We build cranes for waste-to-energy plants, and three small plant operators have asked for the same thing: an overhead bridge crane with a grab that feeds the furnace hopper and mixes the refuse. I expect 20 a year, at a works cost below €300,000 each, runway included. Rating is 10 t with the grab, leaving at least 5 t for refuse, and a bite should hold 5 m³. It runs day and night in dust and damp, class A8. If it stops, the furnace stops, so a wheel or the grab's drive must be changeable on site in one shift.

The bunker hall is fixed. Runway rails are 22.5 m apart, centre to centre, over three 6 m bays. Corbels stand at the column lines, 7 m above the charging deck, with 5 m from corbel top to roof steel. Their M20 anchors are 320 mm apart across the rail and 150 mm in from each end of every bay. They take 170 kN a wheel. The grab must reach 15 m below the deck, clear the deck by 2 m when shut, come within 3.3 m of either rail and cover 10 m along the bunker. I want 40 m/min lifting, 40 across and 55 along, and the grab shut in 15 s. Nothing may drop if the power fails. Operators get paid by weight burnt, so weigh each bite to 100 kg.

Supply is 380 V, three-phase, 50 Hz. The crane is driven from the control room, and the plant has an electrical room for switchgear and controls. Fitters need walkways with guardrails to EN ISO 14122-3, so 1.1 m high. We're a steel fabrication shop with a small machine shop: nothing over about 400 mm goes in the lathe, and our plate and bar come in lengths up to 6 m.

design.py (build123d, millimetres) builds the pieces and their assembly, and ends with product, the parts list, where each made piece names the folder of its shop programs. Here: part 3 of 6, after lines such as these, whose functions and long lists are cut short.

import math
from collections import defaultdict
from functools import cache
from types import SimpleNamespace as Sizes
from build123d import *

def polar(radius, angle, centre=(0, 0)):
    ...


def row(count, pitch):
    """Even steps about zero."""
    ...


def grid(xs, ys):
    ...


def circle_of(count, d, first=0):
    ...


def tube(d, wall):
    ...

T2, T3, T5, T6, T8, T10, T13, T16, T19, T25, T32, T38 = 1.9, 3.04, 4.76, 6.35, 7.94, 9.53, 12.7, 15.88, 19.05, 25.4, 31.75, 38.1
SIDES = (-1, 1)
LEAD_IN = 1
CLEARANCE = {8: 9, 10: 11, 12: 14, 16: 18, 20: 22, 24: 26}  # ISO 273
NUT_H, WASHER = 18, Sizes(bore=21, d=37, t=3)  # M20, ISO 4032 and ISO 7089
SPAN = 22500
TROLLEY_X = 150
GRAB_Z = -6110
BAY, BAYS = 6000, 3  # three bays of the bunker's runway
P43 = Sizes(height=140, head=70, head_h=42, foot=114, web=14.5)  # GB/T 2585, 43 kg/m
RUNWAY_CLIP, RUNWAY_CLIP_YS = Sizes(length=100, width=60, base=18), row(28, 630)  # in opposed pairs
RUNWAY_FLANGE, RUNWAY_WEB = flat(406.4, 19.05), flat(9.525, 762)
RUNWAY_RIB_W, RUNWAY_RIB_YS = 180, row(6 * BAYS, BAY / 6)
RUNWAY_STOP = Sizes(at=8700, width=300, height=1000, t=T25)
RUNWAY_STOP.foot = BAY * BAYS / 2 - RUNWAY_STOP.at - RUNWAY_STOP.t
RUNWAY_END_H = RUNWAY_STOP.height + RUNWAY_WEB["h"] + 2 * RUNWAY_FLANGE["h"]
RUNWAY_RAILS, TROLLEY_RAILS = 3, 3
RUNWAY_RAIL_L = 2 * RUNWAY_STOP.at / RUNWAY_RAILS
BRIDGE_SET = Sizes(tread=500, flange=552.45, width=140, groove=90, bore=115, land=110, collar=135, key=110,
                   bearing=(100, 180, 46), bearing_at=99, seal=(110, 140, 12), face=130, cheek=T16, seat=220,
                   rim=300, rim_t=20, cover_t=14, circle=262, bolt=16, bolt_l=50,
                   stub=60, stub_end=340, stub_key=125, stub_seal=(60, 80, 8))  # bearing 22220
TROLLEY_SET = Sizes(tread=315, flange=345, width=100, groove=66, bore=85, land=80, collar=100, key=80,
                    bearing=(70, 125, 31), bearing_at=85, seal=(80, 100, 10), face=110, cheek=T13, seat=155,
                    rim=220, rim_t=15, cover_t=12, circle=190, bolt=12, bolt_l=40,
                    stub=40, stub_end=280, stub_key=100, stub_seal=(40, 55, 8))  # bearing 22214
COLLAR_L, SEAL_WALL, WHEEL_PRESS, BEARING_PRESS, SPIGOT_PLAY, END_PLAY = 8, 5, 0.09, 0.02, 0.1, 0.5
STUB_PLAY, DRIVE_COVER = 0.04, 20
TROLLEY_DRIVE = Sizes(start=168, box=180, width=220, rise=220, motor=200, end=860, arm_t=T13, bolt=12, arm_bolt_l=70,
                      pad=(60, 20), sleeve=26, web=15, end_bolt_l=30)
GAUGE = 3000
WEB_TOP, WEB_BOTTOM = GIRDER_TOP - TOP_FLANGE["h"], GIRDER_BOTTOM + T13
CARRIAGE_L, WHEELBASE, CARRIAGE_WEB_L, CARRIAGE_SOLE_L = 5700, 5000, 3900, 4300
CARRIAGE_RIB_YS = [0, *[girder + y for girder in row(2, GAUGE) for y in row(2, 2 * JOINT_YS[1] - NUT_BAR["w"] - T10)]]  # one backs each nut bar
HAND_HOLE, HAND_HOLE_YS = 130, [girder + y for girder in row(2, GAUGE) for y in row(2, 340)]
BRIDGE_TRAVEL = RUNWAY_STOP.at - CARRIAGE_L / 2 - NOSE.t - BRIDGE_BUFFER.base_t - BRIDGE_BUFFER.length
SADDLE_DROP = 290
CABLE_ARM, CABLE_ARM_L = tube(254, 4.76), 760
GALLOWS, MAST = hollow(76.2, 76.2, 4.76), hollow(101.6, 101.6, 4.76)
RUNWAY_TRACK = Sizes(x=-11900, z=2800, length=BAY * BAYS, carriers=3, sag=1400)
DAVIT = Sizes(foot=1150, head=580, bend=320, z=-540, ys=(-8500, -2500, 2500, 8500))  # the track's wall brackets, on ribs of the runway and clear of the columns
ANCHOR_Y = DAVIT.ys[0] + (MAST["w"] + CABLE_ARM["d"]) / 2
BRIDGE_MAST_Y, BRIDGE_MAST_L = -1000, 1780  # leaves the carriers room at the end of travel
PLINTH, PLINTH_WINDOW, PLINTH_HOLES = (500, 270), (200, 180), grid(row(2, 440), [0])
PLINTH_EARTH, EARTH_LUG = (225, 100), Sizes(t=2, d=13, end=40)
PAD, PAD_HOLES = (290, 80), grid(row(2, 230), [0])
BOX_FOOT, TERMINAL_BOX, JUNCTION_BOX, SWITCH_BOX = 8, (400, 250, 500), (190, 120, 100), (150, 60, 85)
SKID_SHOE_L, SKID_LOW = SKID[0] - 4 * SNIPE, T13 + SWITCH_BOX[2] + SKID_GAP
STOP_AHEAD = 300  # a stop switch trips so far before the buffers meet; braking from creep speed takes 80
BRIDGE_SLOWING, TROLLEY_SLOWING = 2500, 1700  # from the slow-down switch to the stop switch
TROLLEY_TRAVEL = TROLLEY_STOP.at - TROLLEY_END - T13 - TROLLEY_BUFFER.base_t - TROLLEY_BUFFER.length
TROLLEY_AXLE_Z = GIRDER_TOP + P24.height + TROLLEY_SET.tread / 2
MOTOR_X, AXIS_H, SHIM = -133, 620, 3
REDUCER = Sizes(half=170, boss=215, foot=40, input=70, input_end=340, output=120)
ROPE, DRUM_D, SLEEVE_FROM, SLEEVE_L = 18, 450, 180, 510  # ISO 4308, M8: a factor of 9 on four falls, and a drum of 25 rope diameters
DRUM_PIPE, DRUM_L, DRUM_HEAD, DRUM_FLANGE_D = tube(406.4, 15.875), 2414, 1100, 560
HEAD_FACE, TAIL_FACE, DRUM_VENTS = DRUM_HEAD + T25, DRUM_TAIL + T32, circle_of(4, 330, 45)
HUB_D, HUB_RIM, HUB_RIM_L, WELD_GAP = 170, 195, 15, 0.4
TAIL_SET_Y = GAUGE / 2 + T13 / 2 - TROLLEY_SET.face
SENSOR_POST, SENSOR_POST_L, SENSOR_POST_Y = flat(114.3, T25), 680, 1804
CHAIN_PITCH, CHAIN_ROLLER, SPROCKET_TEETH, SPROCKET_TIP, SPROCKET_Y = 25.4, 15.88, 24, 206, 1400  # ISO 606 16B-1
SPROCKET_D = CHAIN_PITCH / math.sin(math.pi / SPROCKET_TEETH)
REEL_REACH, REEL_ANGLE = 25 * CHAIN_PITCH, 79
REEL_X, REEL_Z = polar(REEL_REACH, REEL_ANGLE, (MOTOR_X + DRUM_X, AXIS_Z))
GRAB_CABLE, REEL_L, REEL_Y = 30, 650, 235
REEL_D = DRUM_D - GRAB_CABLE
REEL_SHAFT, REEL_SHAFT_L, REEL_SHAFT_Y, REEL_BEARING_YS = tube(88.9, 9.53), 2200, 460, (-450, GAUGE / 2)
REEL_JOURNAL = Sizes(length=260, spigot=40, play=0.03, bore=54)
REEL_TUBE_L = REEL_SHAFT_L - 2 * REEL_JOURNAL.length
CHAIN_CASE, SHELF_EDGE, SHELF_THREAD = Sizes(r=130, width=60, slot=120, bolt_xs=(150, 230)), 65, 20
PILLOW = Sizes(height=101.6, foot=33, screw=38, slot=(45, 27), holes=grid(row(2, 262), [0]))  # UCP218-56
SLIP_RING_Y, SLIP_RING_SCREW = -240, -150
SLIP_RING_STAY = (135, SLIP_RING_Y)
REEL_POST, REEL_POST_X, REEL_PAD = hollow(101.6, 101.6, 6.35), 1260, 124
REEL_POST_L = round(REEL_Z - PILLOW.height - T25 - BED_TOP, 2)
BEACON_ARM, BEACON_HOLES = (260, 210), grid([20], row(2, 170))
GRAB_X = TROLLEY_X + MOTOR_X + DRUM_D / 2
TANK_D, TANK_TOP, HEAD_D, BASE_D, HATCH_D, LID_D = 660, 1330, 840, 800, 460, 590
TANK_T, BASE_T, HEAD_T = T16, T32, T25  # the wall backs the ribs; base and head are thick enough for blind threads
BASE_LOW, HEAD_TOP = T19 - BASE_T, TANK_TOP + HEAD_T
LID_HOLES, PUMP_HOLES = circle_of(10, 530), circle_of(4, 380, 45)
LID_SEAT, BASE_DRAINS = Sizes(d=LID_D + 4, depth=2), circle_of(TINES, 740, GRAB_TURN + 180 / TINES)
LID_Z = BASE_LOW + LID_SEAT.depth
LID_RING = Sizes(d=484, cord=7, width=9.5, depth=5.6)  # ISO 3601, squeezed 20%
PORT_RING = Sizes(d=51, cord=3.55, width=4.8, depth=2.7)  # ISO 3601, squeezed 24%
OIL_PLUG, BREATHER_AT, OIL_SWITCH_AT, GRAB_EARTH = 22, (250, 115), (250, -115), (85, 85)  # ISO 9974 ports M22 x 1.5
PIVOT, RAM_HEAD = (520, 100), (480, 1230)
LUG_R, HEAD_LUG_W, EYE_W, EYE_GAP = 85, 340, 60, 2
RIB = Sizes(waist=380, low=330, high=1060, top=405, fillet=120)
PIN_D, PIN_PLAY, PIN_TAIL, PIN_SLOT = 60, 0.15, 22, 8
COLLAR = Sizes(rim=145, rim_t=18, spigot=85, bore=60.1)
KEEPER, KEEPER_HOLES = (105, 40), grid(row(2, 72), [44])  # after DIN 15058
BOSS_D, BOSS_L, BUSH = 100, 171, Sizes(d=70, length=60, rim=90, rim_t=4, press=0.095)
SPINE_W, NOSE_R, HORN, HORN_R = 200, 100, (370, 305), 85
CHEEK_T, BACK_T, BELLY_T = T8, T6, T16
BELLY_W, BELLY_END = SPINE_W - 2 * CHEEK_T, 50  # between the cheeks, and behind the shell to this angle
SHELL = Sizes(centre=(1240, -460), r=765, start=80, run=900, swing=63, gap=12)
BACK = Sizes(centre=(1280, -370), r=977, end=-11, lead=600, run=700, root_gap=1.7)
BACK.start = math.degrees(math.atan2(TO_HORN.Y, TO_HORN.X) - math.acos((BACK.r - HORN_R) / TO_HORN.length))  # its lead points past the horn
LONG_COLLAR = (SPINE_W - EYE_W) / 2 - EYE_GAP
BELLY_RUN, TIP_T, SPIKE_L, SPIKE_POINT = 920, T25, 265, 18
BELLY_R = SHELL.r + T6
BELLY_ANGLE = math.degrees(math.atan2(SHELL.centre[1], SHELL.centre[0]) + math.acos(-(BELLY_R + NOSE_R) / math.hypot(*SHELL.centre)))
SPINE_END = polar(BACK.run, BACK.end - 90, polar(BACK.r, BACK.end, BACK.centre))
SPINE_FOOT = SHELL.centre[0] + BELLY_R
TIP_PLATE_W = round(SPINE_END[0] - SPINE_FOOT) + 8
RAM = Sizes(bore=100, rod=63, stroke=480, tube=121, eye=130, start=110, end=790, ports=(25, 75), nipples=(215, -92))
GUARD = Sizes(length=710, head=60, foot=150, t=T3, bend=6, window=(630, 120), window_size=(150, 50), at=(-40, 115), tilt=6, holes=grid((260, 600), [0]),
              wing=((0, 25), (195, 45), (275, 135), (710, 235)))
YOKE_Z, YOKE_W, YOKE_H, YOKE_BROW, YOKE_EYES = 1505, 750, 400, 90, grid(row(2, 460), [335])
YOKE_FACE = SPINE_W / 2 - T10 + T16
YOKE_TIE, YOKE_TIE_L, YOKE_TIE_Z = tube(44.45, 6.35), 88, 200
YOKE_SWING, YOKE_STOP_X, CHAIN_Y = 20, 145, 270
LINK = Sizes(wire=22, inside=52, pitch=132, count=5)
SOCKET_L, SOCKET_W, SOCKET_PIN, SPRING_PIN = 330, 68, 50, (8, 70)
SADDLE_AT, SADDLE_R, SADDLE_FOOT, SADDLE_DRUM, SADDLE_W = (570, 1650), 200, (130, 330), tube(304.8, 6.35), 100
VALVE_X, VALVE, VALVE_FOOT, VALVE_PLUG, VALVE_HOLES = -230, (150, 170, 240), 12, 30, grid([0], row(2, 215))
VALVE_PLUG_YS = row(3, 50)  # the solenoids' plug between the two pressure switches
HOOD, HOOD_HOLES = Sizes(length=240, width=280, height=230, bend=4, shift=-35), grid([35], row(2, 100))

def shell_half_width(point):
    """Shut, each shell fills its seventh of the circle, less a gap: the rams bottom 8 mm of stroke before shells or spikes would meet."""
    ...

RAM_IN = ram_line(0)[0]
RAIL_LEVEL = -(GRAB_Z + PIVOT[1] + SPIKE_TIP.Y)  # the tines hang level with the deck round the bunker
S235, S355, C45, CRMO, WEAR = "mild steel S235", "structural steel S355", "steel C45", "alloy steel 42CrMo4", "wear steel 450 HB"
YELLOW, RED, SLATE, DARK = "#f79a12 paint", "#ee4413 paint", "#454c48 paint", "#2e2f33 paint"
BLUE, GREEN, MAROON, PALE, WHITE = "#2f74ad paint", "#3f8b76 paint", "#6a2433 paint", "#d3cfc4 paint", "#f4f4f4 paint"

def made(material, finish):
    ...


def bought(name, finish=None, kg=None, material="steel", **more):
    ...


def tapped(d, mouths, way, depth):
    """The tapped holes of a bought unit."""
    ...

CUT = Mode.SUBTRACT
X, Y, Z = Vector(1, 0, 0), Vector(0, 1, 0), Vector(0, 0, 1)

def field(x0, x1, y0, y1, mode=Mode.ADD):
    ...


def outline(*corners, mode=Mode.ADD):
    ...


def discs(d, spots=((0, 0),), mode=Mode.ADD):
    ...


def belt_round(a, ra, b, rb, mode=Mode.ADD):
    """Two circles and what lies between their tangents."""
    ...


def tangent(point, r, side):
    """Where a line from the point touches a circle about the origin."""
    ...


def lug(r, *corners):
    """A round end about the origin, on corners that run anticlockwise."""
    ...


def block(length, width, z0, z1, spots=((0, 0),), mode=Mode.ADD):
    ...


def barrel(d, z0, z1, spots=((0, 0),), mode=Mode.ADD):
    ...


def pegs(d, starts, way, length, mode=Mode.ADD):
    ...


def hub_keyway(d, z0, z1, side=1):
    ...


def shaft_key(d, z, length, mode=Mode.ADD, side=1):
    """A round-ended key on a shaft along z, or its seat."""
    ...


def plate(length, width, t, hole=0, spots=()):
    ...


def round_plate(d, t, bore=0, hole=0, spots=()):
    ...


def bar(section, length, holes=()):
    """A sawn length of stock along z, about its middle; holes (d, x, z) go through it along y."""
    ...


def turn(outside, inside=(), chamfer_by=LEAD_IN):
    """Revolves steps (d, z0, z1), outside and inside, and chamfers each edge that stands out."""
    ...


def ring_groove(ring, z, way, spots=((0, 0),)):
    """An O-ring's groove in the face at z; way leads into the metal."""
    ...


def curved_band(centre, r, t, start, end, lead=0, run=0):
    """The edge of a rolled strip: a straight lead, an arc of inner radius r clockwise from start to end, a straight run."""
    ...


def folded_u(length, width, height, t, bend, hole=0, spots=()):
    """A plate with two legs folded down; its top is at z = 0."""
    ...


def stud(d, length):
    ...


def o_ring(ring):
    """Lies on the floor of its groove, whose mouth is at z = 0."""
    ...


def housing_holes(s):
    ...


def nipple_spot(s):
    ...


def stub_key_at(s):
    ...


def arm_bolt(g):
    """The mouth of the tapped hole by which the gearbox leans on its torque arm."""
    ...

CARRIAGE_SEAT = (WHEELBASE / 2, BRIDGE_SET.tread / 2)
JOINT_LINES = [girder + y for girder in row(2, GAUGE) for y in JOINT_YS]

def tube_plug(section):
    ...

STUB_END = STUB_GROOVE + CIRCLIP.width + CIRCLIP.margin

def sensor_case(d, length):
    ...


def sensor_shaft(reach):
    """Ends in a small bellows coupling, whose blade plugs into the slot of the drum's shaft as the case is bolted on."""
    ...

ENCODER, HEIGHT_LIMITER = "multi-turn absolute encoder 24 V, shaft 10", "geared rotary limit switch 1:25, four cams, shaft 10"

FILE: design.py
TAIL_COVER_FACE = TROLLEY_SET.face + TROLLEY_SET.rim_t + TROLLEY_SET.cover_t
ENCODER_REACH = SENSOR_POST_Y + T25 / 2 - GAUGE / 2 - REDUCER.boss - 5
LIMITER_REACH = TAIL_SET_Y + TAIL_COVER_FACE - TAIL_FACE - STUB_END


@bought(ENCODER, "#f0c24a paint", 0.6, "aluminium")
def make_drum_encoder():
    return sensor_case(90, 120)


@bought(ENCODER, "steel", 0.1)
def make_encoder_shaft():
    return sensor_shaft(ENCODER_REACH)


@bought(HEIGHT_LIMITER, "#f0b030 paint", 1.2, "aluminium")
def make_height_limiter():
    return sensor_case(120, 190)


@bought(HEIGHT_LIMITER, "steel", 0.1)
def make_limiter_shaft():
    return sensor_shaft(LIMITER_REACH)


@bought("signal tower 24 V with horn and radio aerial", PALE, 4, "aluminium")
def make_beacon():
    with BuildPart() as part:
        block(90, 200, 0, BOX_FOOT)
        turn([(80, 0, 130), (120, 130, 500)], chamfer_by=12)
        pegs(45, [(0, 0, 75)], X, 440)
        barrel(CLEARANCE[8], 0, BOX_FOOT, [(0, y) for _, y in BEACON_HOLES], CUT)
    return part.part


# ================================================================ cable drum
@made(S355, DARK)
def make_sprocket():
    seat = CHAIN_ROLLER / 2 + 0.2
    with BuildPart() as part:
        with BuildSketch():
            Circle(SPROCKET_TIP / 2)
            with PolarLocations(SPROCKET_D / 2, SPROCKET_TEETH):
                flanks = [polar(seat, side * 115) for side in SIDES]
                Circle(seat, mode=CUT)
                outline(flanks[0], polar(10, -25, flanks[0]), polar(10, 25, flanks[1]), flanks[1], mode=CUT)
            Circle((REEL_SHAFT["d"] - REEL_JOURNAL.play + WELD_GAP) / 2, mode=CUT)
        extrude(amount=T16 / 2, both=True)
    return part.part


@bought("roller chain ISO 606 16B-1, 74 links", "blackened steel", 5)
def make_reel_chain():
    ends = (0, 0), (REEL_REACH, 0)
    with BuildPart() as part:  # the links are drawn as one band astride the teeth
        for radius, half, mode in ((SPROCKET_TIP / 2 + 5, 13, Mode.ADD), (SPROCKET_TIP / 2 + 0.05, 8.5, CUT), (SPROCKET_D / 2 - 10, 13, CUT)):
            with BuildSketch():
                belt_round(ends[0], radius, ends[1], radius)
            extrude(amount=half, both=True, mode=mode)
    return part.part


CASE_LEG = REEL_REACH + CHAIN_CASE.r


def on_shelf_edge(x):
    """A point so far beside the cable drum's shaft, seen along the chain."""
    return tuple(Vector(x, -PILLOW.height - T25 / 2).rotate(Axis.Z, -REEL_ANGLE) + X * REEL_REACH)[:2]


CASE_HOLES = [on_shelf_edge(x) for x in CHAIN_CASE.bolt_xs]


@made(S235, YELLOW)
def make_chain_guard_band():
    with BuildPart() as part:
        extrude(curved_band((REEL_REACH, 0), CHAIN_CASE.r, T3, 90, -90, CASE_LEG, CASE_LEG), amount=CHAIN_CASE.width / 2, both=True)
    return part.part


def chain_guard_side(ear):
    """Slotted, so that the guard drops over both shafts."""
    with BuildPart() as part:
        with BuildSketch():
            if ear:
                belt_round(on_shelf_edge(CHAIN_CASE.r / 2), 60, CASE_HOLES[1], 22)
                discs(CLEARANCE[8], CASE_HOLES, CUT)
            for r, mode in ((CHAIN_CASE.r + 8, Mode.ADD), (CHAIN_CASE.slot / 2, CUT)):
                field(-CHAIN_CASE.r, REEL_REACH, -r, r, mode)
                discs(2 * r, [(REEL_REACH, 0)], mode)
        extrude(amount=T3 / 2, both=True)
    return part.part


@made(S235, YELLOW)
def make_chain_guard_front():
    return chain_guard_side(ear=False)


@made(S235, YELLOW)
def make_chain_guard_back():
    return chain_guard_side(ear=True)


@made(S235, DARK)
def make_reel_barrel():
    with BuildPart() as part:
        turn([(REEL_D, -REEL_L / 2, REEL_L / 2)], [(REEL_D - 2 * T5, -REEL_L / 2, REEL_L / 2)], 0)
    return part.part


@made(S235, DARK)
def make_reel_flange():
    """The cable's fixed end comes out through the slot."""
    with BuildPart() as part:
        with BuildSketch():
            Circle(DRUM_FLANGE_D / 2)
            Circle((REEL_SHAFT["d"] + WELD_GAP) / 2, mode=CUT)
            with Locations((0, DRUM_D / 2 + 5)):
                SlotOverall(140, GRAB_CABLE + 10, mode=CUT)
        extrude(amount=T6 / 2, both=True)
    return part.part


REEL_SLOT_Z, REEL_SLOT = REEL_SHAFT_Y - 740, (160, 40)


@made(S355, DARK)
def make_reel_shaft():
    """Hollow: the cable goes in at the slot and on to the slip rings."""
    with BuildPart() as part:
        add(bar(REEL_SHAFT, REEL_TUBE_L))
        with BuildSketch(Plane((0, 0, REEL_SLOT_Z), x_dir=Z, z_dir=Y)):
            SlotOverall(*REEL_SLOT)
        extrude(amount=REEL_SHAFT["d"], mode=CUT)
    return part.part


def journal_steps():
    j = REEL_JOURNAL
    middle = (j.length - j.spigot) / 2
    return ([(REEL_SHAFT["d"] - 2 * REEL_SHAFT["wall"] - WELD_GAP, -j.spigot, 0), (REEL_SHAFT["d"] - j.play, 0, j.length)],
            [(j.bore + 4, -j.spigot, middle), (j.bore, middle, j.length)])


@made(S355, DARK)
def make_reel_journal():
    """Welded into each end of the shaft: the turned seat of a pillow block, and of the slip rings or the sprocket."""
    with BuildPart() as part:
        turn(*journal_steps())
    return part.part


@bought("ribbed tube plug 60", "black plastic", 0.03, "HDPE")
def make_reel_shaft_plug():
    return tube_plug(tube(REEL_JOURNAL.bore + 6, 3))


def foot_slots(length, width, t):
    """The cable drum is shifted along these to tension its chain."""
    with BuildSketch(Plane.XZ.offset(PILLOW.height)) as plan:
        with Locations(*PILLOW.holes):
            SlotOverall(length, width)
    extrude(plan.sketch, amount=-t, mode=CUT)


PILLOW_BLOCK, SLIP_RINGS = "pillow block ball bearing UCP218-56 with set screw", "slip ring unit, 4 x 63 A and 6 x 10 A, IP65"


@bought(PILLOW_BLOCK, GREEN, 10, "cast iron")
def make_pillow_block():
    with BuildPart() as part:
        barrel(196, -28, 28)
        block(170, 70, -28, 28, [(0, 35 - PILLOW.height)])
        block(327, PILLOW.foot, -44, 44, [(0, PILLOW.foot / 2 - PILLOW.height)])
        barrel(112.1, -28, 28, mode=CUT)
        barrel(135.1, -12.1, 12.1, mode=CUT)
        foot_slots(*PILLOW.slot, PILLOW.foot)
    return part.part


@bought(PILLOW_BLOCK, "steel", 3, threads=tapped(12, [(0, 56, PILLOW.screw)], -Y, 12))
def make_pillow_ring():
    with BuildPart() as part:
        turn([(112, -50, -12), (135, -12, 12), (112, 12, 50)], [(REEL_SHAFT["d"], -50, 50)])
        pegs(12, [(0, 0, PILLOW.screw)], Y, 60, CUT)
    return part.part


STAY_Z = TROLLEY_DRIVE.pad[1] + TROLLEY_DRIVE.arm_t / 2 - PILLOW.height


@bought(SLIP_RINGS, PALE, 7, "aluminium")
def make_slip_ring_case():
    """Rides on the shaft; a slotted arm between rubber buffers keeps it from turning."""
    g, x = TROLLEY_DRIVE, SLIP_RING_STAY[0]
    with BuildPart() as part:
        turn([(190, -140, 140)], chamfer_by=10)
        block(x + 45, g.arm_t, -35, 35, [((x + 45) / 2, STAY_Z)])
        barrel(110.1, -140, 110, mode=CUT)
        barrel(140.2, -80.1, 110.1, mode=CUT)
        with BuildSketch(Plane((x, STAY_Z, 0), X, Y)):
            SlotOverall(g.sleeve + 20, g.sleeve + WELD_GAP)
        extrude(amount=g.arm_t, both=True, mode=CUT)
    return part.part


SHAFT_IN_SLIP_RING = REEL_SHAFT_L / 2 - REEL_SHAFT_Y + REEL_BEARING_YS[0] + SLIP_RING_Y


@bought(SLIP_RINGS, "brass", 5, "brass", threads=tapped(12, [(0, 55, SLIP_RING_SCREW)], -Y, 11))
def make_slip_ring_rotor():
    with BuildPart() as part:
        turn([(110, -160, -80), (140, -80, 110)], [(REEL_SHAFT["d"], -160, SHAFT_IN_SLIP_RING), (0, SHAFT_IN_SLIP_RING, 110)])
        pegs(12, [(0, 0, SLIP_RING_SCREW)], Y, 60, CUT)
    return part.part


@made(S355, YELLOW)
def make_reel_shelf():
    with BuildPart() as part:
        with BuildSketch():
            post = round(REEL_POST_X - REEL_X) + 60
            outline((-175, -290), (175, -290), (post, -SHELF_EDGE), (post, SHELF_EDGE), (-175, SHELF_EDGE))
            discs(20, PILLOW.holes, CUT)
            discs(TROLLEY_DRIVE.bolt, [SLIP_RING_STAY], CUT)
        extrude(amount=T25 / 2, both=True)
        pegs(8, [(x, SHELF_EDGE, 0) for x in CHAIN_CASE.bolt_xs], -Y, SHELF_THREAD, CUT)
    return part.part


@made(S235, YELLOW)
def make_reel_post():
    return bar(REEL_POST, REEL_POST_L)


@made(S355, YELLOW)
def make_reel_post_pad():
    return plate(REEL_PAD, REEL_PAD, T19)


# ================================================================ grab
@made(S355, RED)
def make_grab_tank():
    with BuildPart() as part:
        turn([(TANK_D, T19, TANK_TOP)], [(TANK_D - 2 * TANK_T, T19, TANK_TOP)], 0)
    return part.part


LID_THREAD, HEAD_THREAD, PUMP_THREAD = 25, 22, 20


@made(S355, RED)
def make_tank_base():
    """The lid's seat is faced after welding; the holes drain the ledge round the tank."""
    seat = LID_SEAT.depth - BASE_T / 2
    with BuildPart() as part:
        add(round_plate(BASE_D, BASE_T, HATCH_D, 12, BASE_DRAINS))
        barrel(LID_SEAT.d, -BASE_T / 2, seat, mode=CUT)
        barrel(12, seat, seat + LID_THREAD, LID_HOLES, CUT)
    return part.part


VALVE_BOLTS = [(VALVE_X + x, y) for x, y in VALVE_HOLES]
GRAB_BOX_BOLTS = [(y, x) for x, y in PAD_HOLES]
HEAD_THREADS = ((12, VALVE_BOLTS), (8, [*GRAB_BOX_BOLTS, GRAB_EARTH]))
HEAD_PORT, HEAD_PORTS = 38, [(0, 0), (VALVE_X + 35, -40), (VALVE_X, 40)]  # motor lead, pressure pipe, return
PRESSURE_PIPE = Sizes(d=30, bore=19, stud=27, stud_l=16, foot=230, plug=30)
DROP_TUBE = Sizes(d=35, bore=31, length=700)  # returns the oil under its level, also with the grab tilted


@made(S355, RED)
def make_tank_head():
    with BuildPart() as part:
        with BuildSketch():
            Circle(HEAD_D / 2)
            discs(HEAD_PORT, HEAD_PORTS, CUT)
            discs(OIL_PLUG, [BREATHER_AT, OIL_SWITCH_AT], CUT)
        extrude(amount=HEAD_T / 2, both=True)
        for d, spots in HEAD_THREADS:
            barrel(d, HEAD_T / 2 - HEAD_THREAD, HEAD_T / 2, spots, CUT)
    return part.part


@made(S355, RED)
def make_tank_lid():
    """Shuts the tank from below, steel on steel, and carries the power unit."""
    with BuildPart() as part:
        add(round_plate(LID_D, T25, OIL_PLUG, CLEARANCE[12], LID_HOLES))
        barrel(10, T25 / 2 - PUMP_THREAD, T25 / 2, PUMP_HOLES, CUT)
        ring_groove(LID_RING, T25 / 2, -1)
    return part.part


@bought("O-ring 475 x 7, NBR 70", "black rubber", material="rubber NBR")
def make_lid_ring():
    return o_ring(LID_RING)


@bought("O-ring 47.5 x 3.55, NBR 70", "black rubber", material="rubber NBR")
def make_port_ring():
    return o_ring(PORT_RING)


def port_stud(length):
    """A hexagon over a collar, in whose face the sealing ring lies."""
    with BuildSketch() as flats:
        RegularPolygon(13.5, 6, major_radius=False)
    extrude(flats.sketch, amount=14)
    barrel(32, 0, 4)
    barrel(OIL_PLUG, -length, 0)


@bought("magnetic drain plug M22 x 1.5 with its sealing ring", "zinc steel", 0.12, threads=stud(OIL_PLUG, 14))
def make_drain_plug():
    with BuildPart() as part:
        port_stud(14)
    return part.part


@bought("filler breather M22 x 1.5 with dipstick, roll-over valve and sealing ring", "black plastic", 0.15, threads=stud(OIL_PLUG, 14))
def make_breather():
    with BuildPart() as part:
        port_stud(14)
        turn([(20, 14, 24), (50, 24, 65)], chamfer_by=3)
    return part.part


@bought("oil level and temperature switch 24 V, M22 x 1.5, with sealing ring", "zinc steel", 0.3, threads=stud(OIL_PLUG, 14))
def make_oil_switch():
    with BuildPart() as part:
        port_stud(14)
        barrel(16, -380, 0)
        block(VALVE_PLUG, VALVE_PLUG, 14, 2 * VALVE_PLUG)
    return part.part


PUMP_H, PUMP_FOOT, PUMP_MOTOR_H, PUMP_FLANGE, PUMP_MOTOR_HOLES = 420, 14, 660, 20, circle_of(4, 300, 45)  # IEC flange FF300
PUMP_SPIGOT, PUMP_SHAFT, PUMP_SHAFT_L = (250, 5), 48, 110

@bought("piston pump, 135 l/min, with 22 kW power control, cut-off at 180 bar, stool and coupling", DARK, 65,
        threads=tapped(16, [(*at, PUMP_H) for at in PUMP_MOTOR_HOLES], -Z, PUMP_FLANGE) + tapped(PRESSURE_PIPE.stud, [(*HEAD_PORTS[1], PRESSURE_PIPE.foot)], -Z, 24))
def make_grab_pump():
    """The pump hangs under the motor, in a stool with four legs."""
    with BuildPart() as part:
        turn([(420, 0, PUMP_FOOT)], [(260, 0, PUMP_FOOT)])
        barrel(40, PUMP_FOOT, PUMP_H - PUMP_FLANGE, circle_of(4, 310))
        barrel(350, PUMP_H - PUMP_FLANGE, PUMP_H)
        barrel(200, PUMP_H - 110, PUMP_H - PUMP_FLANGE)
        block(170, 170, 110, PUMP_H - 110)
        barrel(90, 30, 110)
        (x, y), port = HEAD_PORTS[1], PRESSURE_PIPE.foot
        block(20 - x, 38, port - 50, port, [((x - 20) / 2, y)])
        barrel(PRESSURE_PIPE.stud, port - 24, port, [(x, y)], CUT)
        barrel(PUMP_SPIGOT[0] + SPIGOT_PLAY, PUMP_H - PUMP_SPIGOT[1] - 1, PUMP_H, mode=CUT)
        barrel(PUMP_SHAFT + STUB_PLAY, PUMP_H - PUMP_SHAFT_L - 2, PUMP_H, mode=CUT)
        hub_keyway(PUMP_SHAFT, PUMP_H - PUMP_SHAFT_L - 2, PUMP_H)
        barrel(CLEARANCE[10], 0, PUMP_FOOT, PUMP_HOLES, CUT)
        barrel(16, PUMP_H - PUMP_FLANGE, PUMP_H, PUMP_MOTOR_HOLES, CUT)
    return part.part


@bought("hydraulic pipe 30 x 5.5, EN 10305-4, with stud M27 x 2 and plug-in end", "zinc steel", 3.9, threads=stud(PRESSURE_PIPE.stud, PRESSURE_PIPE.stud_l))
def make_pressure_pipe():
    """Screwed into the pump on the bench, it rises through the head with the power unit and plugs into the valve block: no joint is made inside the tank."""
    p = PRESSURE_PIPE
    top = HEAD_TOP + p.plug - LID_Z - p.foot
    with BuildPart() as part:
        with BuildSketch():
            RegularPolygon(16, 6, major_radius=False)
        extrude(amount=14)
        turn([(p.stud, -p.stud_l, 0), (p.d, 0, top)], chamfer_by=0)
        chamfer(part.edges().group_by(Axis.Z)[-1], 4)
        barrel(p.bore, -p.stud_l, top, mode=CUT)
    return part.part


@bought("oil-immersed flange motor 380 V 22 kW, IEC 180", BLUE, 150)
def make_grab_motor():
    with BuildPart() as part:
        turn([(350, 0, PUMP_FLANGE), (255, PUMP_FLANGE, PUMP_MOTOR_H - 50), (140, PUMP_MOTOR_H - 50, PUMP_MOTOR_H)], chamfer_by=5)
        with BuildSketch(Plane.XY.offset(60)):
            with PolarLocations(145, 12):
                Rectangle(45, 8)
        extrude(amount=PUMP_MOTOR_H - 160)
        barrel(PUMP_SPIGOT[0], -PUMP_SPIGOT[1], 0)
        barrel(PUMP_SHAFT, -PUMP_SHAFT_L, 0)  # drawn standing in the pump's coupling
        shaft_key(PUMP_SHAFT, -PUMP_SHAFT_L / 2 - 2, 90)
        barrel(CLEARANCE[16], 0, PUMP_FLANGE, PUMP_MOTOR_HOLES, CUT)
    return part.part


@bought("hydraulic control block: 4/3 solenoid valve 24 V, relief valves 195 and 130 bar, pilot check valves, open and shut pressure switches, sealed plug-in inlet, return filter with drop tube", "steel", 33,
        threads=tapped(8, [(0, y, VALVE[2]) for _, y in HOOD_HOLES], -Z, 20))
def make_valve_block():
    length, width, height = VALVE
    with BuildPart() as part:
        block(length, width, 0, height)
        block(length, 250, 0, VALVE_FOOT)
        pegs(80, [(-length / 2, 0, 170)], -X, 75)
        block(VALVE_PLUG, VALVE_PLUG, VALVE_PLUG, 2 * VALVE_PLUG, grid([(length + VALVE_PLUG) / 2], VALVE_PLUG_YS))
        barrel(CLEARANCE[12], 0, VALVE_FOOT, VALVE_HOLES, CUT)
        inlet, outlet = ((x - VALVE_X, y) for x, y in HEAD_PORTS[1:])
        ring_groove(PORT_RING, 0, 1, [inlet, outlet])
        barrel(DROP_TUBE.d, -DROP_TUBE.length, 0, [outlet])
        barrel(DROP_TUBE.bore, -DROP_TUBE.length, 0, [outlet], CUT)
        barrel(PRESSURE_PIPE.d + 0.2, 0, PRESSURE_PIPE.plug + 6, [inlet, outlet], CUT)
        barrel(8, height - 20, height, [(0, y) for _, y in HOOD_HOLES], CUT)
    return part.part


@made(S235, RED)
def make_valve_hood():
    return folded_u(HOOD.length, HOOD.width, HOOD.height, T3, HOOD.bend, CLEARANCE[8], HOOD_HOLES)


@made(S355, RED)
def make_tank_rib():
    """Runs from base to head, and carries a tine's pivot and its ram's head."""
    wall, nose = math.sqrt((TANK_D / 2) ** 2 - (EYE_W / 2 + EYE_GAP) ** 2), PIVOT[1] - T19
    low, high, rim = Vector(RIB.waist, RIB.low), Vector(RIB.waist, RIB.high), Vector(RIB.top, TANK_TOP)

    def touch(corner, eye, r, side):
        return tuple(Vector(eye) + tangent(tuple(corner - eye)[:2], r, side))[:2]

    with BuildPart() as part:
        with BuildSketch() as face:
            outline((wall, T19), (PIVOT[0], T19), touch(low, PIVOT, nose, -1), (low.X, low.Y), (high.X, high.Y), touch(high, RAM_HEAD, LUG_R, 1),
                    touch(rim, RAM_HEAD, LUG_R, -1), (rim.X, rim.Y), (wall, TANK_TOP))
            fillet([face.vertices().sort_by_distance(corner)[0] for corner in (low, high)], RIB.fillet)
            discs(2 * nose, [PIVOT])
            discs(2 * LUG_R, [RAM_HEAD])
            discs(BOSS_D + WELD_GAP, [PIVOT], CUT)
            discs(COLLAR.spigot + WELD_GAP, [RAM_HEAD], CUT)
        extrude(amount=T16 / 2, both=True)
    return part.part


@made(S355, RED)
def make_head_lug():
    """Two make the fork in which a yoke rocks."""
    half, foot = HEAD_LUG_W / 2, HEAD_TOP - YOKE_Z
    with BuildPart() as part:
        with BuildSketch():
            lug(LUG_R, (-half, 0), (-half, foot), (half, foot), (half, 0))
            Circle((COLLAR.spigot + WELD_GAP) / 2, mode=CUT)
        extrude(amount=T16 / 2, both=True)
    return part.part


YOKE_FLANK = Vector(tangent((YOKE_W / 2, YOKE_H - YOKE_BROW), LUG_R, -1)).normalized().rotate(Axis.Z, -YOKE_SWING)
YOKE_STOP_H = round(YOKE_Z - HEAD_TOP + (LUG_R - YOKE_STOP_X * YOKE_FLANK.X) / YOKE_FLANK.Y, 2)


@made(S355, RED)
def make_yoke_stop():
    """Closes a fork's side; the yoke's flank meets its top."""
    return plate(2 * (YOKE_FACE - T16), YOKE_STOP_H, T16)


BOSS_STEPS = [(BOSS_D, -BOSS_L / 2, BOSS_L / 2)], [(BUSH.d, -BOSS_L / 2, BOSS_L / 2)]
BUSH_STEPS = [(BUSH.d + BUSH.press, -BUSH.length, 0), (BUSH.rim, 0, BUSH.rim_t)], [(COLLAR.bore, -BUSH.length, BUSH.rim_t)]  # the bore closes to size when pressed in


@made(S355, RED)
def make_pivot_boss():
    with BuildPart() as part:
        turn(*BOSS_STEPS)
        pegs(8, [(0, 0, 0)], -Y, BOSS_D, CUT)  # grease goes in between the two bushes
    return part.part


@made("phosphor bronze", "bronze")
def make_pivot_bush():
    with BuildPart() as part:
        turn(*BUSH_STEPS)
    return part.part


def collar_steps(reach):
    return [(COLLAR.spigot, -reach, 0), (COLLAR.rim, 0, COLLAR.rim_t)], [(COLLAR.bore, -reach, COLLAR.rim_t)]


def collar(reach):
    """Welded into a plate, then bored in line with its fellow: it carries a pin, and the keeper's bolts."""
    with BuildPart() as part:
        turn(*collar_steps(reach))
        barrel(10, 0, COLLAR.rim_t, KEEPER_HOLES, CUT)
    return part.part


@made(S355, RED)
def make_short_collar():
    return collar(T10)


@made(S355, RED)
def make_lug_collar():
    return collar(T16)


@made(S355, RED)
def make_long_collar():
    return collar(LONG_COLLAR)


RIB_FACE = EYE_W / 2 + EYE_GAP + T16
SLOT_W = 10


def pin(face):
    """Through two plates whose outsides lie at +-face; the keeper stands in its slot."""
    end = face + COLLAR.rim_t
    with BuildPart() as part:
        turn([(PIN_D - PIN_PLAY, -end, end + PIN_TAIL)], chamfer_by=2 * LEAD_IN)
        block(PIN_D, 2 * PIN_SLOT, end - 0.2, end - 0.2 + SLOT_W, [(0, PIN_D / 2)], CUT)
    return part.part


@made(CRMO, "blackened steel")
def make_tine_pin():
    return pin(SPINE_W / 2)


@made(CRMO, "blackened steel")
def make_ram_pin():
    return pin(RIB_FACE)


@made(CRMO, "blackened steel")
def make_yoke_pin():
    return pin(YOKE_FACE)


@made(S355, RED)
def make_keeper_plate():
    length, width = KEEPER
    with BuildPart() as part:
        with BuildSketch():
            with Locations((0, PIN_D / 2 - PIN_SLOT + 0.2 + width / 2)):
                RectangleRounded(length, width, 6)
            discs(CLEARANCE[10], KEEPER_HOLES, CUT)
        extrude(amount=T10 / 2, both=True)
    return part.part


@made(S355, RED)
def make_tine_cheek():
    back_start, back_end = (polar(BACK.r, a, BACK.centre) for a in (BACK.start, BACK.end))
    belly_start, belly_end = (polar(BELLY_R, a, SHELL.centre) for a in (BELLY_ANGLE, 0))
    with BuildPart() as part:
        with BuildSketch():
            with BuildLine():
                Polyline(back_start, polar(HORN_R, BACK.start, HORN), HORN, (0, 0), polar(-NOSE_R, BELLY_ANGLE), belly_start)
                RadiusArc(belly_start, belly_end, BELLY_R)
                Polyline(belly_end, (SPINE_FOOT, SPINE_END[1]), SPINE_END, back_end)
                RadiusArc(back_end, back_start, -BACK.r)
            make_face()
            belt_round((0, 0), NOSE_R, HORN, HORN_R)
            discs(COLLAR.spigot + WELD_GAP, [(0, 0), HORN], CUT)
        extrude(amount=CHEEK_T / 2, both=True)
    return part.part


@made(S355, RED)
def make_tine_back():
    with BuildPart() as part:
        extrude(curved_band(BACK.centre, BACK.r, BACK_T, BACK.start, BACK.end, BACK.lead, BACK.run - BACK.root_gap), amount=SPINE_W / 2, both=True)
    return part.part


@made(S355, RED)
def make_tine_belly():
    """The spine's tension flange. It runs into the bend in one piece, and the shell laps onto it."""
    with BuildPart() as part:
        extrude(curved_band(SHELL.centre, BELLY_R, BELLY_T, BELLY_ANGLE, BELLY_END, BELLY_RUN), amount=BELLY_W / 2, both=True)
    return part.part


@made(WEAR, RED)
def make_tine_shell():
    """A rolled, pointed plate with square-cut edges."""
    spring = polar(SHELL.r, 0, SHELL.centre)
    point = (spring[0], spring[1] - SHELL.run)
    outward = Vector(*polar(1, SHELL.swing))
    with BuildPart() as sector:
        with BuildSketch(Plane((0, 0, 0), x_dir=outward, z_dir=outward.cross(Z))):
            edge = [(u, shell_half_width(polar(u, SHELL.swing))) for u in (0, 2 * SHELL.r)]
            outline(*edge, *[(u, -w) for u, w in edge[::-1]])
        extrude(amount=4 * SHELL.r, both=True)
        barrel(2 * SHELL.r, -2 * SHELL.r, 2 * SHELL.r, [SHELL.centre], Mode.INTERSECT)
        with BuildSketch():
            outline(SHELL.centre, polar(2 * SHELL.r, 0, SHELL.centre), polar(2 * SHELL.r, SHELL.start, SHELL.centre))
        extrude(amount=2 * SHELL.r, both=True, mode=Mode.INTERSECT)
    with BuildPart() as part:
        thicken(sector.faces().filter_by(GeomType.CYLINDER)[0], T6)
        with BuildSketch(Plane.YZ.offset(spring[0])):
            edge = [(p[1], shell_half_width(p)) for p in (spring, point)]
            outline(*edge, *[(y, -w) for y, w in edge[::-1]])
        extrude(amount=T6)
    return part.part


@made(S355, RED)
def make_tip_plate():
    return plate(TIP_PLATE_W, SPINE_W, TIP_T)


@made(WEAR, "#4a2a24 paint")
def make_tine_spike():
    with BuildPart() as part:
        with BuildSketch():
            outline((0, 0), (0, -SPIKE_L), (SPIKE_POINT, -SPIKE_L), (TIP_PLATE_W, 0))
        extrude(amount=T38 / 2, both=True)
    return part.part


HYDRAULIC_RAM = "double-acting hydraulic cylinder, bore 100, rod 63, stroke 480, 180 bar, cushioned at both ends, with spherical eyes"
GUARD_SEAT = Plane((*GUARD.at, 0), x_dir=(*polar(1, GUARD.tilt), 0), z_dir=(*polar(1, GUARD.tilt + 90), 0))
GUARD_STUDS = [tuple(GUARD_SEAT.from_local_coords(at)) for at in GUARD.holes]
PISTON_AT, PISTON_L = 142, 70


@bought(HYDRAULIC_RAM, RED, 34, threads=tapped(12, GUARD_STUDS, -GUARD_SEAT.z_dir, 26))
def make_ram_barrel():
    """Along x from its eye, with two studs for the guard; each chamber has two ports, so that the hoses make a ring through all rams."""
    with BuildPart() as part:
        barrel(RAM.eye, -EYE_W / 2, EYE_W / 2)
        block(RAM.start, 80, -EYE_W / 2, EYE_W / 2, [(RAM.start / 2, 0)])
        pegs(RAM.tube, [(RAM.start, 0, 0)], X, RAM.end - RAM.start)
        for stud in GUARD_STUDS:
            pegs(36, [stud], -GUARD_SEAT.z_dir, stud[1] - 30)
        pegs(12, GUARD_STUDS, -GUARD_SEAT.z_dir, 26, CUT)
        block(60, 70, -RAM.ports[1] - 20, RAM.ports[1] + 20, [(RAM.start + 45, -75)])
        pegs(24, [(*RAM.nipples, side * z) for z in RAM.ports for side in SIDES], -X, 30)
        pegs(20, [(RAM.start + 45, -75, 0)], X, RAM.end - RAM.start - 110)
        block(40, 40, -20, 20, [(RAM.end - 65, -72)])
        pegs(RAM.bore, [(PISTON_AT, 0, 0)], X, PISTON_L + RAM.stroke, CUT)
        pegs(RAM.rod + 0.1, [(RAM.end, 0, 0)], -X, 100, CUT)
        barrel(PIN_D, -EYE_W, EYE_W, mode=CUT)
    return part.part


@bought(HYDRAULIC_RAM, "chrome", 24)
def make_ram_rod():
    with BuildPart() as part:
        barrel(RAM.eye, -EYE_W / 2, EYE_W / 2)
        pegs(EYE_W - 4, [(0, 0, 0)], -X, RAM.eye)
        pegs(RAM.rod, [(-RAM.eye * 0.7, 0, 0)], -X, RAM_IN - PISTON_AT - RAM.eye * 0.7)
        pegs(RAM.bore - 0.1, [(PISTON_AT - RAM_IN, 0, 0)], X, PISTON_L)
        barrel(PIN_D, -EYE_W, EYE_W, mode=CUT)
    return part.part


@made(S235, RED)
def make_ram_guard():
    """A tapered face with a slotted wing folded down along each side."""
    g = GUARD
    edge = Vector(g.length, g.foot - g.head)
    along = edge.normalized()
    out = Z.cross(along)
    fold = Vector(0, g.head, -g.bend)
    with BuildPart() as part:
        with BuildSketch():
            outline((0, 0), (g.length, 0), (g.length, g.foot), (0, g.head))
        extrude(amount=g.t)
        with BuildSketch(Plane(fold, x_dir=out, z_dir=along)):
            Circle(g.bend + g.t)
            Circle(g.bend, mode=CUT)
            field(0, 2 * g.bend, 0, 2 * g.bend, Mode.INTERSECT)
        extrude(amount=edge.length)
        with BuildSketch(Plane(fold + out * g.bend, x_dir=along, z_dir=out)):
            outline((0, 0), *g.wing, (edge.length, 0))
            with Locations(g.window):
                SlotOverall(*g.window_size, rotation=90, mode=CUT)
        extrude(amount=g.t)
        mirror(about=Plane.XZ)
        barrel(CLEARANCE[12], 0, g.t, g.holes, CUT)
    return part.part


@made(S355, RED)
def make_yoke_plate():
    """Two on a bushed boss make a rocker, which shares its load between a left and a right rope. The two rockers move apart, so all four ropes carry alike."""
    with BuildPart() as part:
        with BuildSketch() as face:
            lug(LUG_R, (YOKE_W / 2, YOKE_H - YOKE_BROW), (YOKE_W / 2, YOKE_H), (-YOKE_W / 2, YOKE_H), (-YOKE_W / 2, YOKE_H - YOKE_BROW))
            fillet(face.vertices().filter_by_position(Axis.Y, YOKE_H / 2, YOKE_H), 35)
            Circle((BOSS_D + WELD_GAP) / 2, mode=CUT)
            discs(YOKE_TIE["d"] + WELD_GAP, [(0, YOKE_TIE_Z)], CUT)
            discs(SOCKET_PIN + WELD_GAP, YOKE_EYES, CUT)
        extrude(amount=T13 / 2, both=True)
    return part.part


@made(S355, RED)
def make_yoke_tie():
    return bar(YOKE_TIE, YOKE_TIE_L)


@bought("long-link lifting chain 22 mm, grade 80, five links", "#a8301a paint", 6)
def make_suspension_chain():
    """Along y from the inside of its lowest link."""
    bend = (LINK.inside + LINK.wire) / 2
    straight = LINK.pitch - LINK.inside - 1  # the links bed into each other
    with BuildPart() as link:
        with BuildSketch(Plane.XZ.offset(-straight / 2)) as wire:
            with Locations((bend, 0)):
                RegularPolygon(LINK.wire / 2, 12, major_radius=False, rotation=15)
        revolve(axis=Axis((0, straight / 2, 0), Z), revolution_arc=180)
        extrude(wire.sketch, amount=straight)
        add(link.part, rotation=(0, 0, 180))
    with BuildPart() as part:
        for k in range(LINK.count):
            with Locations(Pos(0, (k + 0.5) * LINK.pitch - 0.5) * Rot(0, 90 * k, 0)):
                add(link.part)
    return part.part


WEDGE_SOCKET = "wedge socket for 18 mm rope, EN 13411-6, with three grips on the rope's tail"


@bought(WEDGE_SOCKET, RED, 9)
def make_wedge_socket():
    """Along y from the middle of its pin."""
    with BuildPart() as part:
        with BuildSketch():
            belt_round((0, 0), 50, (0, 170), 85)
            belt_round((0, 170), 84, (0, SOCKET_L - 10), 45)
            field(-60, 60, SOCKET_L, 2 * SOCKET_L, CUT)
        extrude(amount=SOCKET_W / 2, both=True)
        block(200, 130, -LINK.wire / 2 - 2, LINK.wire / 2 + 2, mode=CUT)
        barrel(SOCKET_PIN + PIN_PLAY, -SOCKET_W, SOCKET_W, mode=CUT)
    return part.part


@bought(WEDGE_SOCKET, "blackened steel", 1.4)
def make_rope_grips():
    tail = 32
    with BuildPart() as part:
        pegs(ROPE, [(tail, SOCKET_L, 0)], Y, 400)
        block(tail + 40, 24, -20, 20, grid([tail / 2], [SOCKET_L + 230 + y for y in row(3, 120)]))
        pegs(ROPE + 1, [(0, SOCKET_L, 0)], Y, 400, CUT)
    return part.part


SPRING_PIN_AT = -(SOCKET_W + SPRING_PIN[0]) / 2 - PIN_PLAY


@bought("hardened clevis pin 50 x 85", "zinc steel", 1.4)
def make_socket_pin():
    with BuildPart() as part:
        turn([(SOCKET_PIN, SOCKET_W / 2 - 85, SOCKET_W / 2), (62, SOCKET_W / 2, SOCKET_W / 2 + 9)])
        pegs(SPRING_PIN[0], [(-SOCKET_PIN, 0, SPRING_PIN_AT)], X, 2 * SOCKET_PIN, CUT)
    return part.part


@bought("spring pin ISO 8752, 8 x 70", "blackened steel", 0.017, "spring steel")
def make_spring_pin():
    """Drawn as fitted; free, it is 0.5 larger."""
    d, length = SPRING_PIN
    with BuildPart() as part:
        turn([(d + BEARING_PRESS, -length / 2, length / 2)], [(d - 3, -length / 2, length / 2)], 0.5)
    return part.part


@made(S355, RED)
def make_saddle_cheek():
    x, z = SADDLE_AT
    with BuildPart() as part:
        with BuildSketch():
            lug(SADDLE_R, (SADDLE_FOOT[0] - x, HEAD_TOP + 130 - z), *[(foot - x, HEAD_TOP - z) for foot in SADDLE_FOOT])
            Circle(5, mode=CUT)  # vents the drum
        extrude(amount=T8 / 2, both=True)
    return part.part


@made(S235, RED)
def make_saddle_drum():
    return bar(SADDLE_DRUM, SADDLE_W)


# ================================================================ where each copy goes, and in what order
PLACES, BODIES, BONDS = defaultdict(list), defaultdict(list), []
JOINTS, STOPS, COUPLES, LOOPS, CABLES = [], [], [], [], []
HERE, HALF_TURN, FLIP, UPRIGHT = Location(), Rot(0, 0, 180), Rot(0, 180, 0), Rot(-90, 0, 0)
CRANE = Pos(0, 0, RAIL_LEVEL)
TROLLEY, GRAB = CRANE * Pos(TROLLEY_X, 0, 0), CRANE * Pos(GRAB_X, 0, GRAB_Z)


def lie(at, x_dir, z_dir):
    return Plane(at, x_dir, z_dir).location


def on_xz(x, y, z):
    return lie((x, y, z), X, -Y)


def on_yz(x, y, z):
    return lie((x, y, z), Y, X)


def twice(*places):
    """These places, and the same again half a turn about z."""
    return [*places, *[HALF_TURN * place for place in places]]


def each_side(places, reach):
    return [at * side * Pos(0, 0, reach) for at in places for side in (HERE, FLIP)]


def point(frame, at=(0, 0, 0)):
    return [round(v, 3) for v in (frame * Pos(at)).position]


def heading(frame, way):
    return [round(v, 6) for v in (frame * Pos(way)).position - frame.position]


class Unit:
    """A group that is built aside. Each copy is put with its way in and its joins."""

    def __init__(self, name, body, frame):
        self.name, self.body, self.frame, self.steps, self.copies = name, body, frame, [], []

    def enter(self, piece, place, body=None):
        PLACES[piece].append(self.frame * place)
        self.copies.append(f"{piece}-{len(PLACES[piece])}")
        BODIES[body or self.body].append(self.copies[-1])
        return self.copies[-1]

    def named(self, pieces):
        return [copy for copy in self.copies if copy.rpartition("-")[0] in pieces.split(", ")]

    def step(self, names, frame, moves, joins=None):
        if len(moves) > 1:
            way = {"path": [heading(frame, move) for move in moves]}
        else:
            way = {"from": heading(frame, moves[0].normalized()), "travel": round(moves[0].length)} if moves else {}
        self.steps.append({"put": names, **way})
        BONDS.extend((names, self.named(others), kind) for kind, others in (joins or {}).items())

    def put(self, piece, places, *moves, own=False, body=None, **joins):
        """moves lead from the place outward, in the unit's frame or in each copy's own."""
        butted = piece in joins.get("weld", "").split(", ")
        lots = defaultdict(list)
        for k, place in enumerate(places):
            lots[k if butted else own and tuple(v for move in moves for v in heading(place, move))].append(place)
        for lot in lots.values():
            self.step([self.enter(piece, place, body) for place in lot], self.frame * lot[0] if own else self.frame, moves, joins)

    def put_whole(self, parts, *moves, **joins):
        """The parts (piece, place, body) of one bought unit; moves are in the first one's frame."""
        names = [self.enter(*part) for part in parts]
        self.step(names, self.frame * parts[0][1], moves, joins)
        return names

    def tuck(self, piece, face, spots, rise, aside, body=None):
        """Where there is no room overhead, each comes in from its own side."""
        if not aside:
            return self.put(piece, [face * Pos(at) for at in spots], Z * rise, own=True, body=body)
        for side in SIDES:
            self.put(piece, [face * Pos(at) for at in spots if at[0] * side > 0], Z * rise, X * side * aside, own=True, body=body)

    def bolt(self, d, length, face, spots, body=None, clear=5, aside=0):
        self.tuck(f"Bolt M{d}x{length}", face, spots, length + clear, aside, body)

    def through_bolt(self, length, face, spots, grip, aside=0, nut_aside=0, washer=False):
        """M20, with its nut behind so much steel."""
        back = face * Pos(0, 0, -grip) * FLIP
        self.bolt(20, length, face, spots, aside=aside)
        for x, y in spots:
            if washer:
                self.tuck("Washer", back, [(-x, y)], 2 * NUT_H, nut_aside)
            self.tuck("Nut", back * Pos(0, 0, washer * WASHER.t), [(-x, y)], 2 * NUT_H, nut_aside)

    def shim(self, seat, spots):
        self.put("Shim", [seat * Pos(*at, SHIM / 2) for at in spots], Z * 100)

    def fit(self, unit, *moves):
        self.steps.append({"group": unit.name, "steps": unit.steps})
        self.step(["@" + unit.name], self.frame, moves)
        self.copies += unit.copies


def hinge(name, on, frame, axis=Z, moves=None, **more):
    JOINTS.append({"name": name, "type": "hinge", "on": on, "moves": moves or name, "at": point(frame), "axis": heading(frame, axis), **more})


def slide(name, on, frame, axis, ends, moves=None, **more):
    JOINTS.append({"name": name, "type": "slide", "on": on, "moves": moves or name, "at": point(frame), "axis": heading(frame, axis), "range": [round(v, 3) for v in ends], **more})


def wheel_set(frame, kind, s, at, name, driven, travel, rails):
    """Wheel and axle come up from below; housings, seals, bearings and covers go on from each side."""
    shaft = f"{kind} {'drive' if driven else 'idler'} axle"
    rotor = Unit(name, name, frame.frame * at)
    rotor.put(shaft, [HERE])
    rotor.put(f"{kind} wheel key", [HERE], X * 60)
    rotor.put(f"{kind} wheel", [HERE], Z * 450, press=shaft)
    frame.fit(rotor, -Z * 700)
    for end, through in ((at, driven), (at * FLIP, False)):
        ring, lid = end * Pos(0, 0, s.bearing_at + s.bearing[2] / 2), end * Pos(0, 0, s.face + s.rim_t)
        frame.put(f"{kind} housing", [end], Z * 300, own=True)
        frame.put(f"{kind} axle seal", [end * Pos(0, 0, s.bearing_at - 3 - s.seal[2])], Z * 300, own=True, press=f"{kind} housing")
        frame.put_whole([(f"{kind} bearing outer", ring), (f"{kind} bearing inner", ring, name)], Z * 300, press=shaft)
        cap = Unit(f"{name} cover {len(frame.copies)}", frame.body, frame.frame * lid)
        cap.put(f"{kind} {'drive' if through else 'blind'} cover", [HERE])
        if through:
            cap.put(f"{kind} stub seal", [HERE], -Z * 30, press=f"{kind} drive cover")
        cap.put("Grease nipple", [Pos(*nipple_spot(s), s.cover_t)], Z * 20)
        frame.fit(cap, Vector(heading(end, Z * 300)))
        frame.bolt(s.bolt, s.bolt_l, lid * Pos(0, 0, s.cover_t), housing_holes(s))
    if driven:
        frame.put(f"{kind} stub key", [at * Pos(0, 0, stub_key_at(s))], X * 40, own=True, body=name)
    hinge(name, frame.body, Pos(point(frame.frame * at)), Z.cross(travel))
    under = min(enumerate(PLACES[rails], 1), key=lambda length: (length[1].position - rotor.frame.position).length)[0]
    COUPLES.append({"follows": name, "drive": frame.body, "between": [rotor.named(f"{kind} wheel")[0], f"{rails}-{under}"], "friction": True, "crossed": True})


def torque_arm_place(g, at):
    return at * lie(Vector(arm_bolt(g)) + X * (g.pad[1] + g.arm_t / 2), Z, X)


def travel_drive(frame, kind, s, g, at, wheel_name, *way_out):
    arm = torque_arm_place(g, at)
    frame.put(f"{kind} arm buffer", each_side([arm], g.arm_t / 2), Z * 30, own=True)
    frame.put_whole([(f"{kind} geared motor", at), (f"{kind} hollow shaft", at, wheel_name)], Z * 150, *way_out)
    frame.bolt(g.bolt, g.end_bolt_l, at * Pos(0, 0, s.stub_end + g.web), [(0, 0)], wheel_name, g.box)
    frame.bolt(g.bolt, g.arm_bolt_l, arm * Pos(0, 0, g.arm_t / 2 + g.pad[1]), [(0, 0)])


def earth(unit, at):
    unit.put("Earth lug", [at], Z * 20)
    unit.bolt(8, 12, at * Pos(0, 0, EARTH_LUG.t), [(0, 0)])


def cable_arm(unit, at, saddle, way, onto):
    """The saddle at a festoon's end, capped, with the cleat that holds the cables."""
    arm = Unit(f"{unit.name} cable arm", unit.body, unit.frame)
    arm.put("Cable arm", [at])
    arm.put("Arm cap", each_side([at], (CABLE_ARM_L + T3) / 2), Z * 30, own=True, weld="Cable arm")
    arm.put("Cable cleat", [saddle], Y * 30, own=True, weld="Cable arm")
    BONDS.append((arm.copies, unit.named(onto), "weld"))
    unit.fit(arm, way)


def switch_spots(travel, slowing):
    """Stop, slow-down, slow-down and stop."""
    return sorted(side * (travel + SKID_SHOE_L / 2 - STOP_AHEAD - back) for side in SIDES for back in (0, slowing))


def switch_skid(unit, at, way, onto):
    """at lies level with the switches' pads."""
    unit.put("Switch skid", [at * Pos(0, SKID_LOW + T6)], way, weld=onto)
    unit.put("Skid shoe", [at * Pos(0, SKID_LOW + T6 / 2) * Rot(0, 90, 0)], -Z * 100, weld="Switch skid")


def stand_box(unit, piece, at):
    unit.put(piece, [at * Pos(0, 0, T13)], Z * 150)
    unit.bolt(8, 20, at * Pos(0, 0, T13 + BOX_FOOT), PAD_HOLES)


def terminal_box(unit, at):
    floor = at * Pos(0, 0, T13)
    unit.put_whole([("Terminal box", floor), ("Stop button", floor * Pos(120, TERMINAL_BOX[1] / 2 - 3, 400) * UPRIGHT)], Z * 600)
    unit.bolt(8, 20, floor * Pos(0, 0, BOX_FOOT), PLINTH_HOLES)
    earth(unit, floor * Pos(PLINTH_EARTH))


def festoon(unit, towed, start, end, beam, ends, place):
    """Carriers share the way from the anchor to the tow arm evenly. Gives each saddle with its body.
    They are lowered just beyond the track's end, short of the end carriage's rail, and slide on."""
    way, count = (end - start).normalized(), beam.carriers
    beyond = (beam.length + CABLE_ARM["d"]) / 2 + 50
    saddles = [(unit.body, start)]
    for k in range(1, count + 1):
        share, name = k / (count + 1), f"{towed} festoon {k}"
        saddles.append((name, start + (end - start) * share))
        at = place(*(saddles[-1][1] + Z * SADDLE_DROP))
        unit.put("Festoon carrier", [at], way * (beyond - at.position.dot(way)), Z * 500, body=name)
        slide(name, unit.body, CRANE * Pos(at.position), way, [limit * share for limit in ends])
        COUPLES.append({"follows": name, "drive": towed, "ratio": share, "cable": True})
    return saddles + [(towed, end)]


BRIDGE_RANGE, TROLLEY_RANGE = row(2, 2 * BRIDGE_TRAVEL), [x - TROLLEY_X for x in row(2, 2 * TROLLEY_TRAVEL)]
# Bridge and trolley roll on flanged wheels
slide("bridge", "runway", CRANE, Y, BRIDGE_RANGE)
slide("trolley", "bridge", TROLLEY * Pos(0, 0, TROLLEY_AXLE_Z), X, TROLLEY_RANGE)
PAD_UP = Pos(0, 0, T13 / 2)


# ---------------------------------------------------------------- runway
RUNWAY_SWITCHES = [Pos(BRIDGE_SET.face + T6 / 2, y, -P43.height) * Rot(0, 0, 90) for y in switch_spots(BRIDGE_TRAVEL, BRIDGE_SLOWING)]


def runway_beam(name, frame):
    beam, bays, stop = Unit(name, "runway", frame), row(BAYS, BAY), RUNWAY_STOP
    top, flange = -P43.height, RUNWAY_FLANGE["h"]
    middle = top - flange - RUNWAY_WEB["h"] / 2
    beam.put("Runway web", [on_xz(0, y, middle) for y in bays], X * 100, weld="Runway web")
    for side in SIDES:
        beam.put("Runway flange", [on_xz(0, y, middle + side * (RUNWAY_WEB["h"] + flange) / 2) for y in bays], Z * side * 100, weld="Runway web, Runway flange")
    under_stops = row(2, 2 * stop.at + stop.t)
    for side, ys in ((HERE, [*RUNWAY_RIB_YS, *under_stops]), (HALF_TURN, under_stops)):
        beam.put("Runway rib", [side * on_xz(RUNWAY_WEB["w"] / 2, y, middle) for y in ys], X * 250, own=True, weld="Runway web, Runway flange")
    beam.put("Runway stop", twice(on_xz(0, stop.at + stop.t / 2, top + stop.height / 2)), Z * 100, weld="Runway flange")
    beam.put("Runway stop gusset", twice(on_yz(0, stop.at + stop.t + stop.foot / 2, top + stop.height / 2)), Z * 1100, weld="Runway flange, Runway stop")
    beam.put("Runway end plate", twice(on_xz(0, -(BAY * BAYS + T19) / 2, top + stop.height - RUNWAY_END_H / 2)), Z * 100, own=True, weld="Runway web, Runway flange, Runway stop gusset")
    beam.put("Runway rail", [on_xz(0, y, top) for y in row(RUNWAY_RAILS, RUNWAY_RAIL_L)], Z * 1100, weld="Runway rail, Runway stop")
    beam.put("Runway clip", twice(*[on_xz(P43.foot / 2, y, top) for y in RUNWAY_CLIP_YS]), X * 250, own=True, weld="Runway flange")
    return beam


LEFT, RIGHT = twice(Pos(-SPAN / 2, 0, 0))
site = Unit("site", "runway", CRANE)
left_beam, right_beam = runway_beam("left runway beam", CRANE * LEFT), runway_beam("right runway beam", CRANE * RIGHT)
left_beam.put("Mounting pad", [at * PAD_UP for at in RUNWAY_SWITCHES], Z * 200, weld="Runway flange")
for at in RUNWAY_SWITCHES:
    stand_box(left_beam, "Limit switch", at)
site.fit(left_beam)
site.fit(right_beam, Z * 2000)
DAVIT_X, RUNWAY_SADDLE_Z = -(SPAN + RUNWAY_WEB["w"]) / 2, RUNWAY_TRACK.z - SADDLE_DROP
RUNWAY_BOX = Pos(DAVIT_X - 540, DAVIT.ys[0], DAVIT.z + MAST["h"] / 2)
site.put("Track davit", [on_xz(DAVIT_X, y, DAVIT.z) for y in DAVIT.ys], -X * 500, weld="Runway web")
site.put("Runway track", [on_xz(RUNWAY_TRACK.x, 0, RUNWAY_TRACK.z)], X * 500, weld="Track davit")
cable_arm(site, on_yz(DAVIT_X - DAVIT.foot + (CABLE_ARM_L - MAST["w"]) / 2, ANCHOR_Y, RUNWAY_SADDLE_Z),
          on_xz(RUNWAY_TRACK.x, ANCHOR_Y, RUNWAY_SADDLE_Z), Y * 500, "Track davit")
site.put("Box plinth", [RUNWAY_BOX * PAD_UP], Z * 200, weld="Track davit")
terminal_box(site, RUNWAY_BOX)
MOUNTED = [*left_beam.named("Runway flange")[:BAYS], *right_beam.named("Runway flange")[:BAYS]]
RUNWAY_SADDLES = festoon(site, "bridge", *[Vector(RUNWAY_TRACK.x, y, RUNWAY_SADDLE_Z) for y in (ANCHOR_Y, BRIDGE_MAST_Y)], RUNWAY_TRACK, BRIDGE_RANGE, on_xz)


# ---------------------------------------------------------------- bridge
def bridge_axle(side):
    return on_yz(0, side * CARRIAGE_SEAT[0], CARRIAGE_SEAT[1])


DISTANCE_SENSOR = Pos(0, WHEELBASE / 2 - 100, WEB_TOP) * Rot(0, 0, 90)
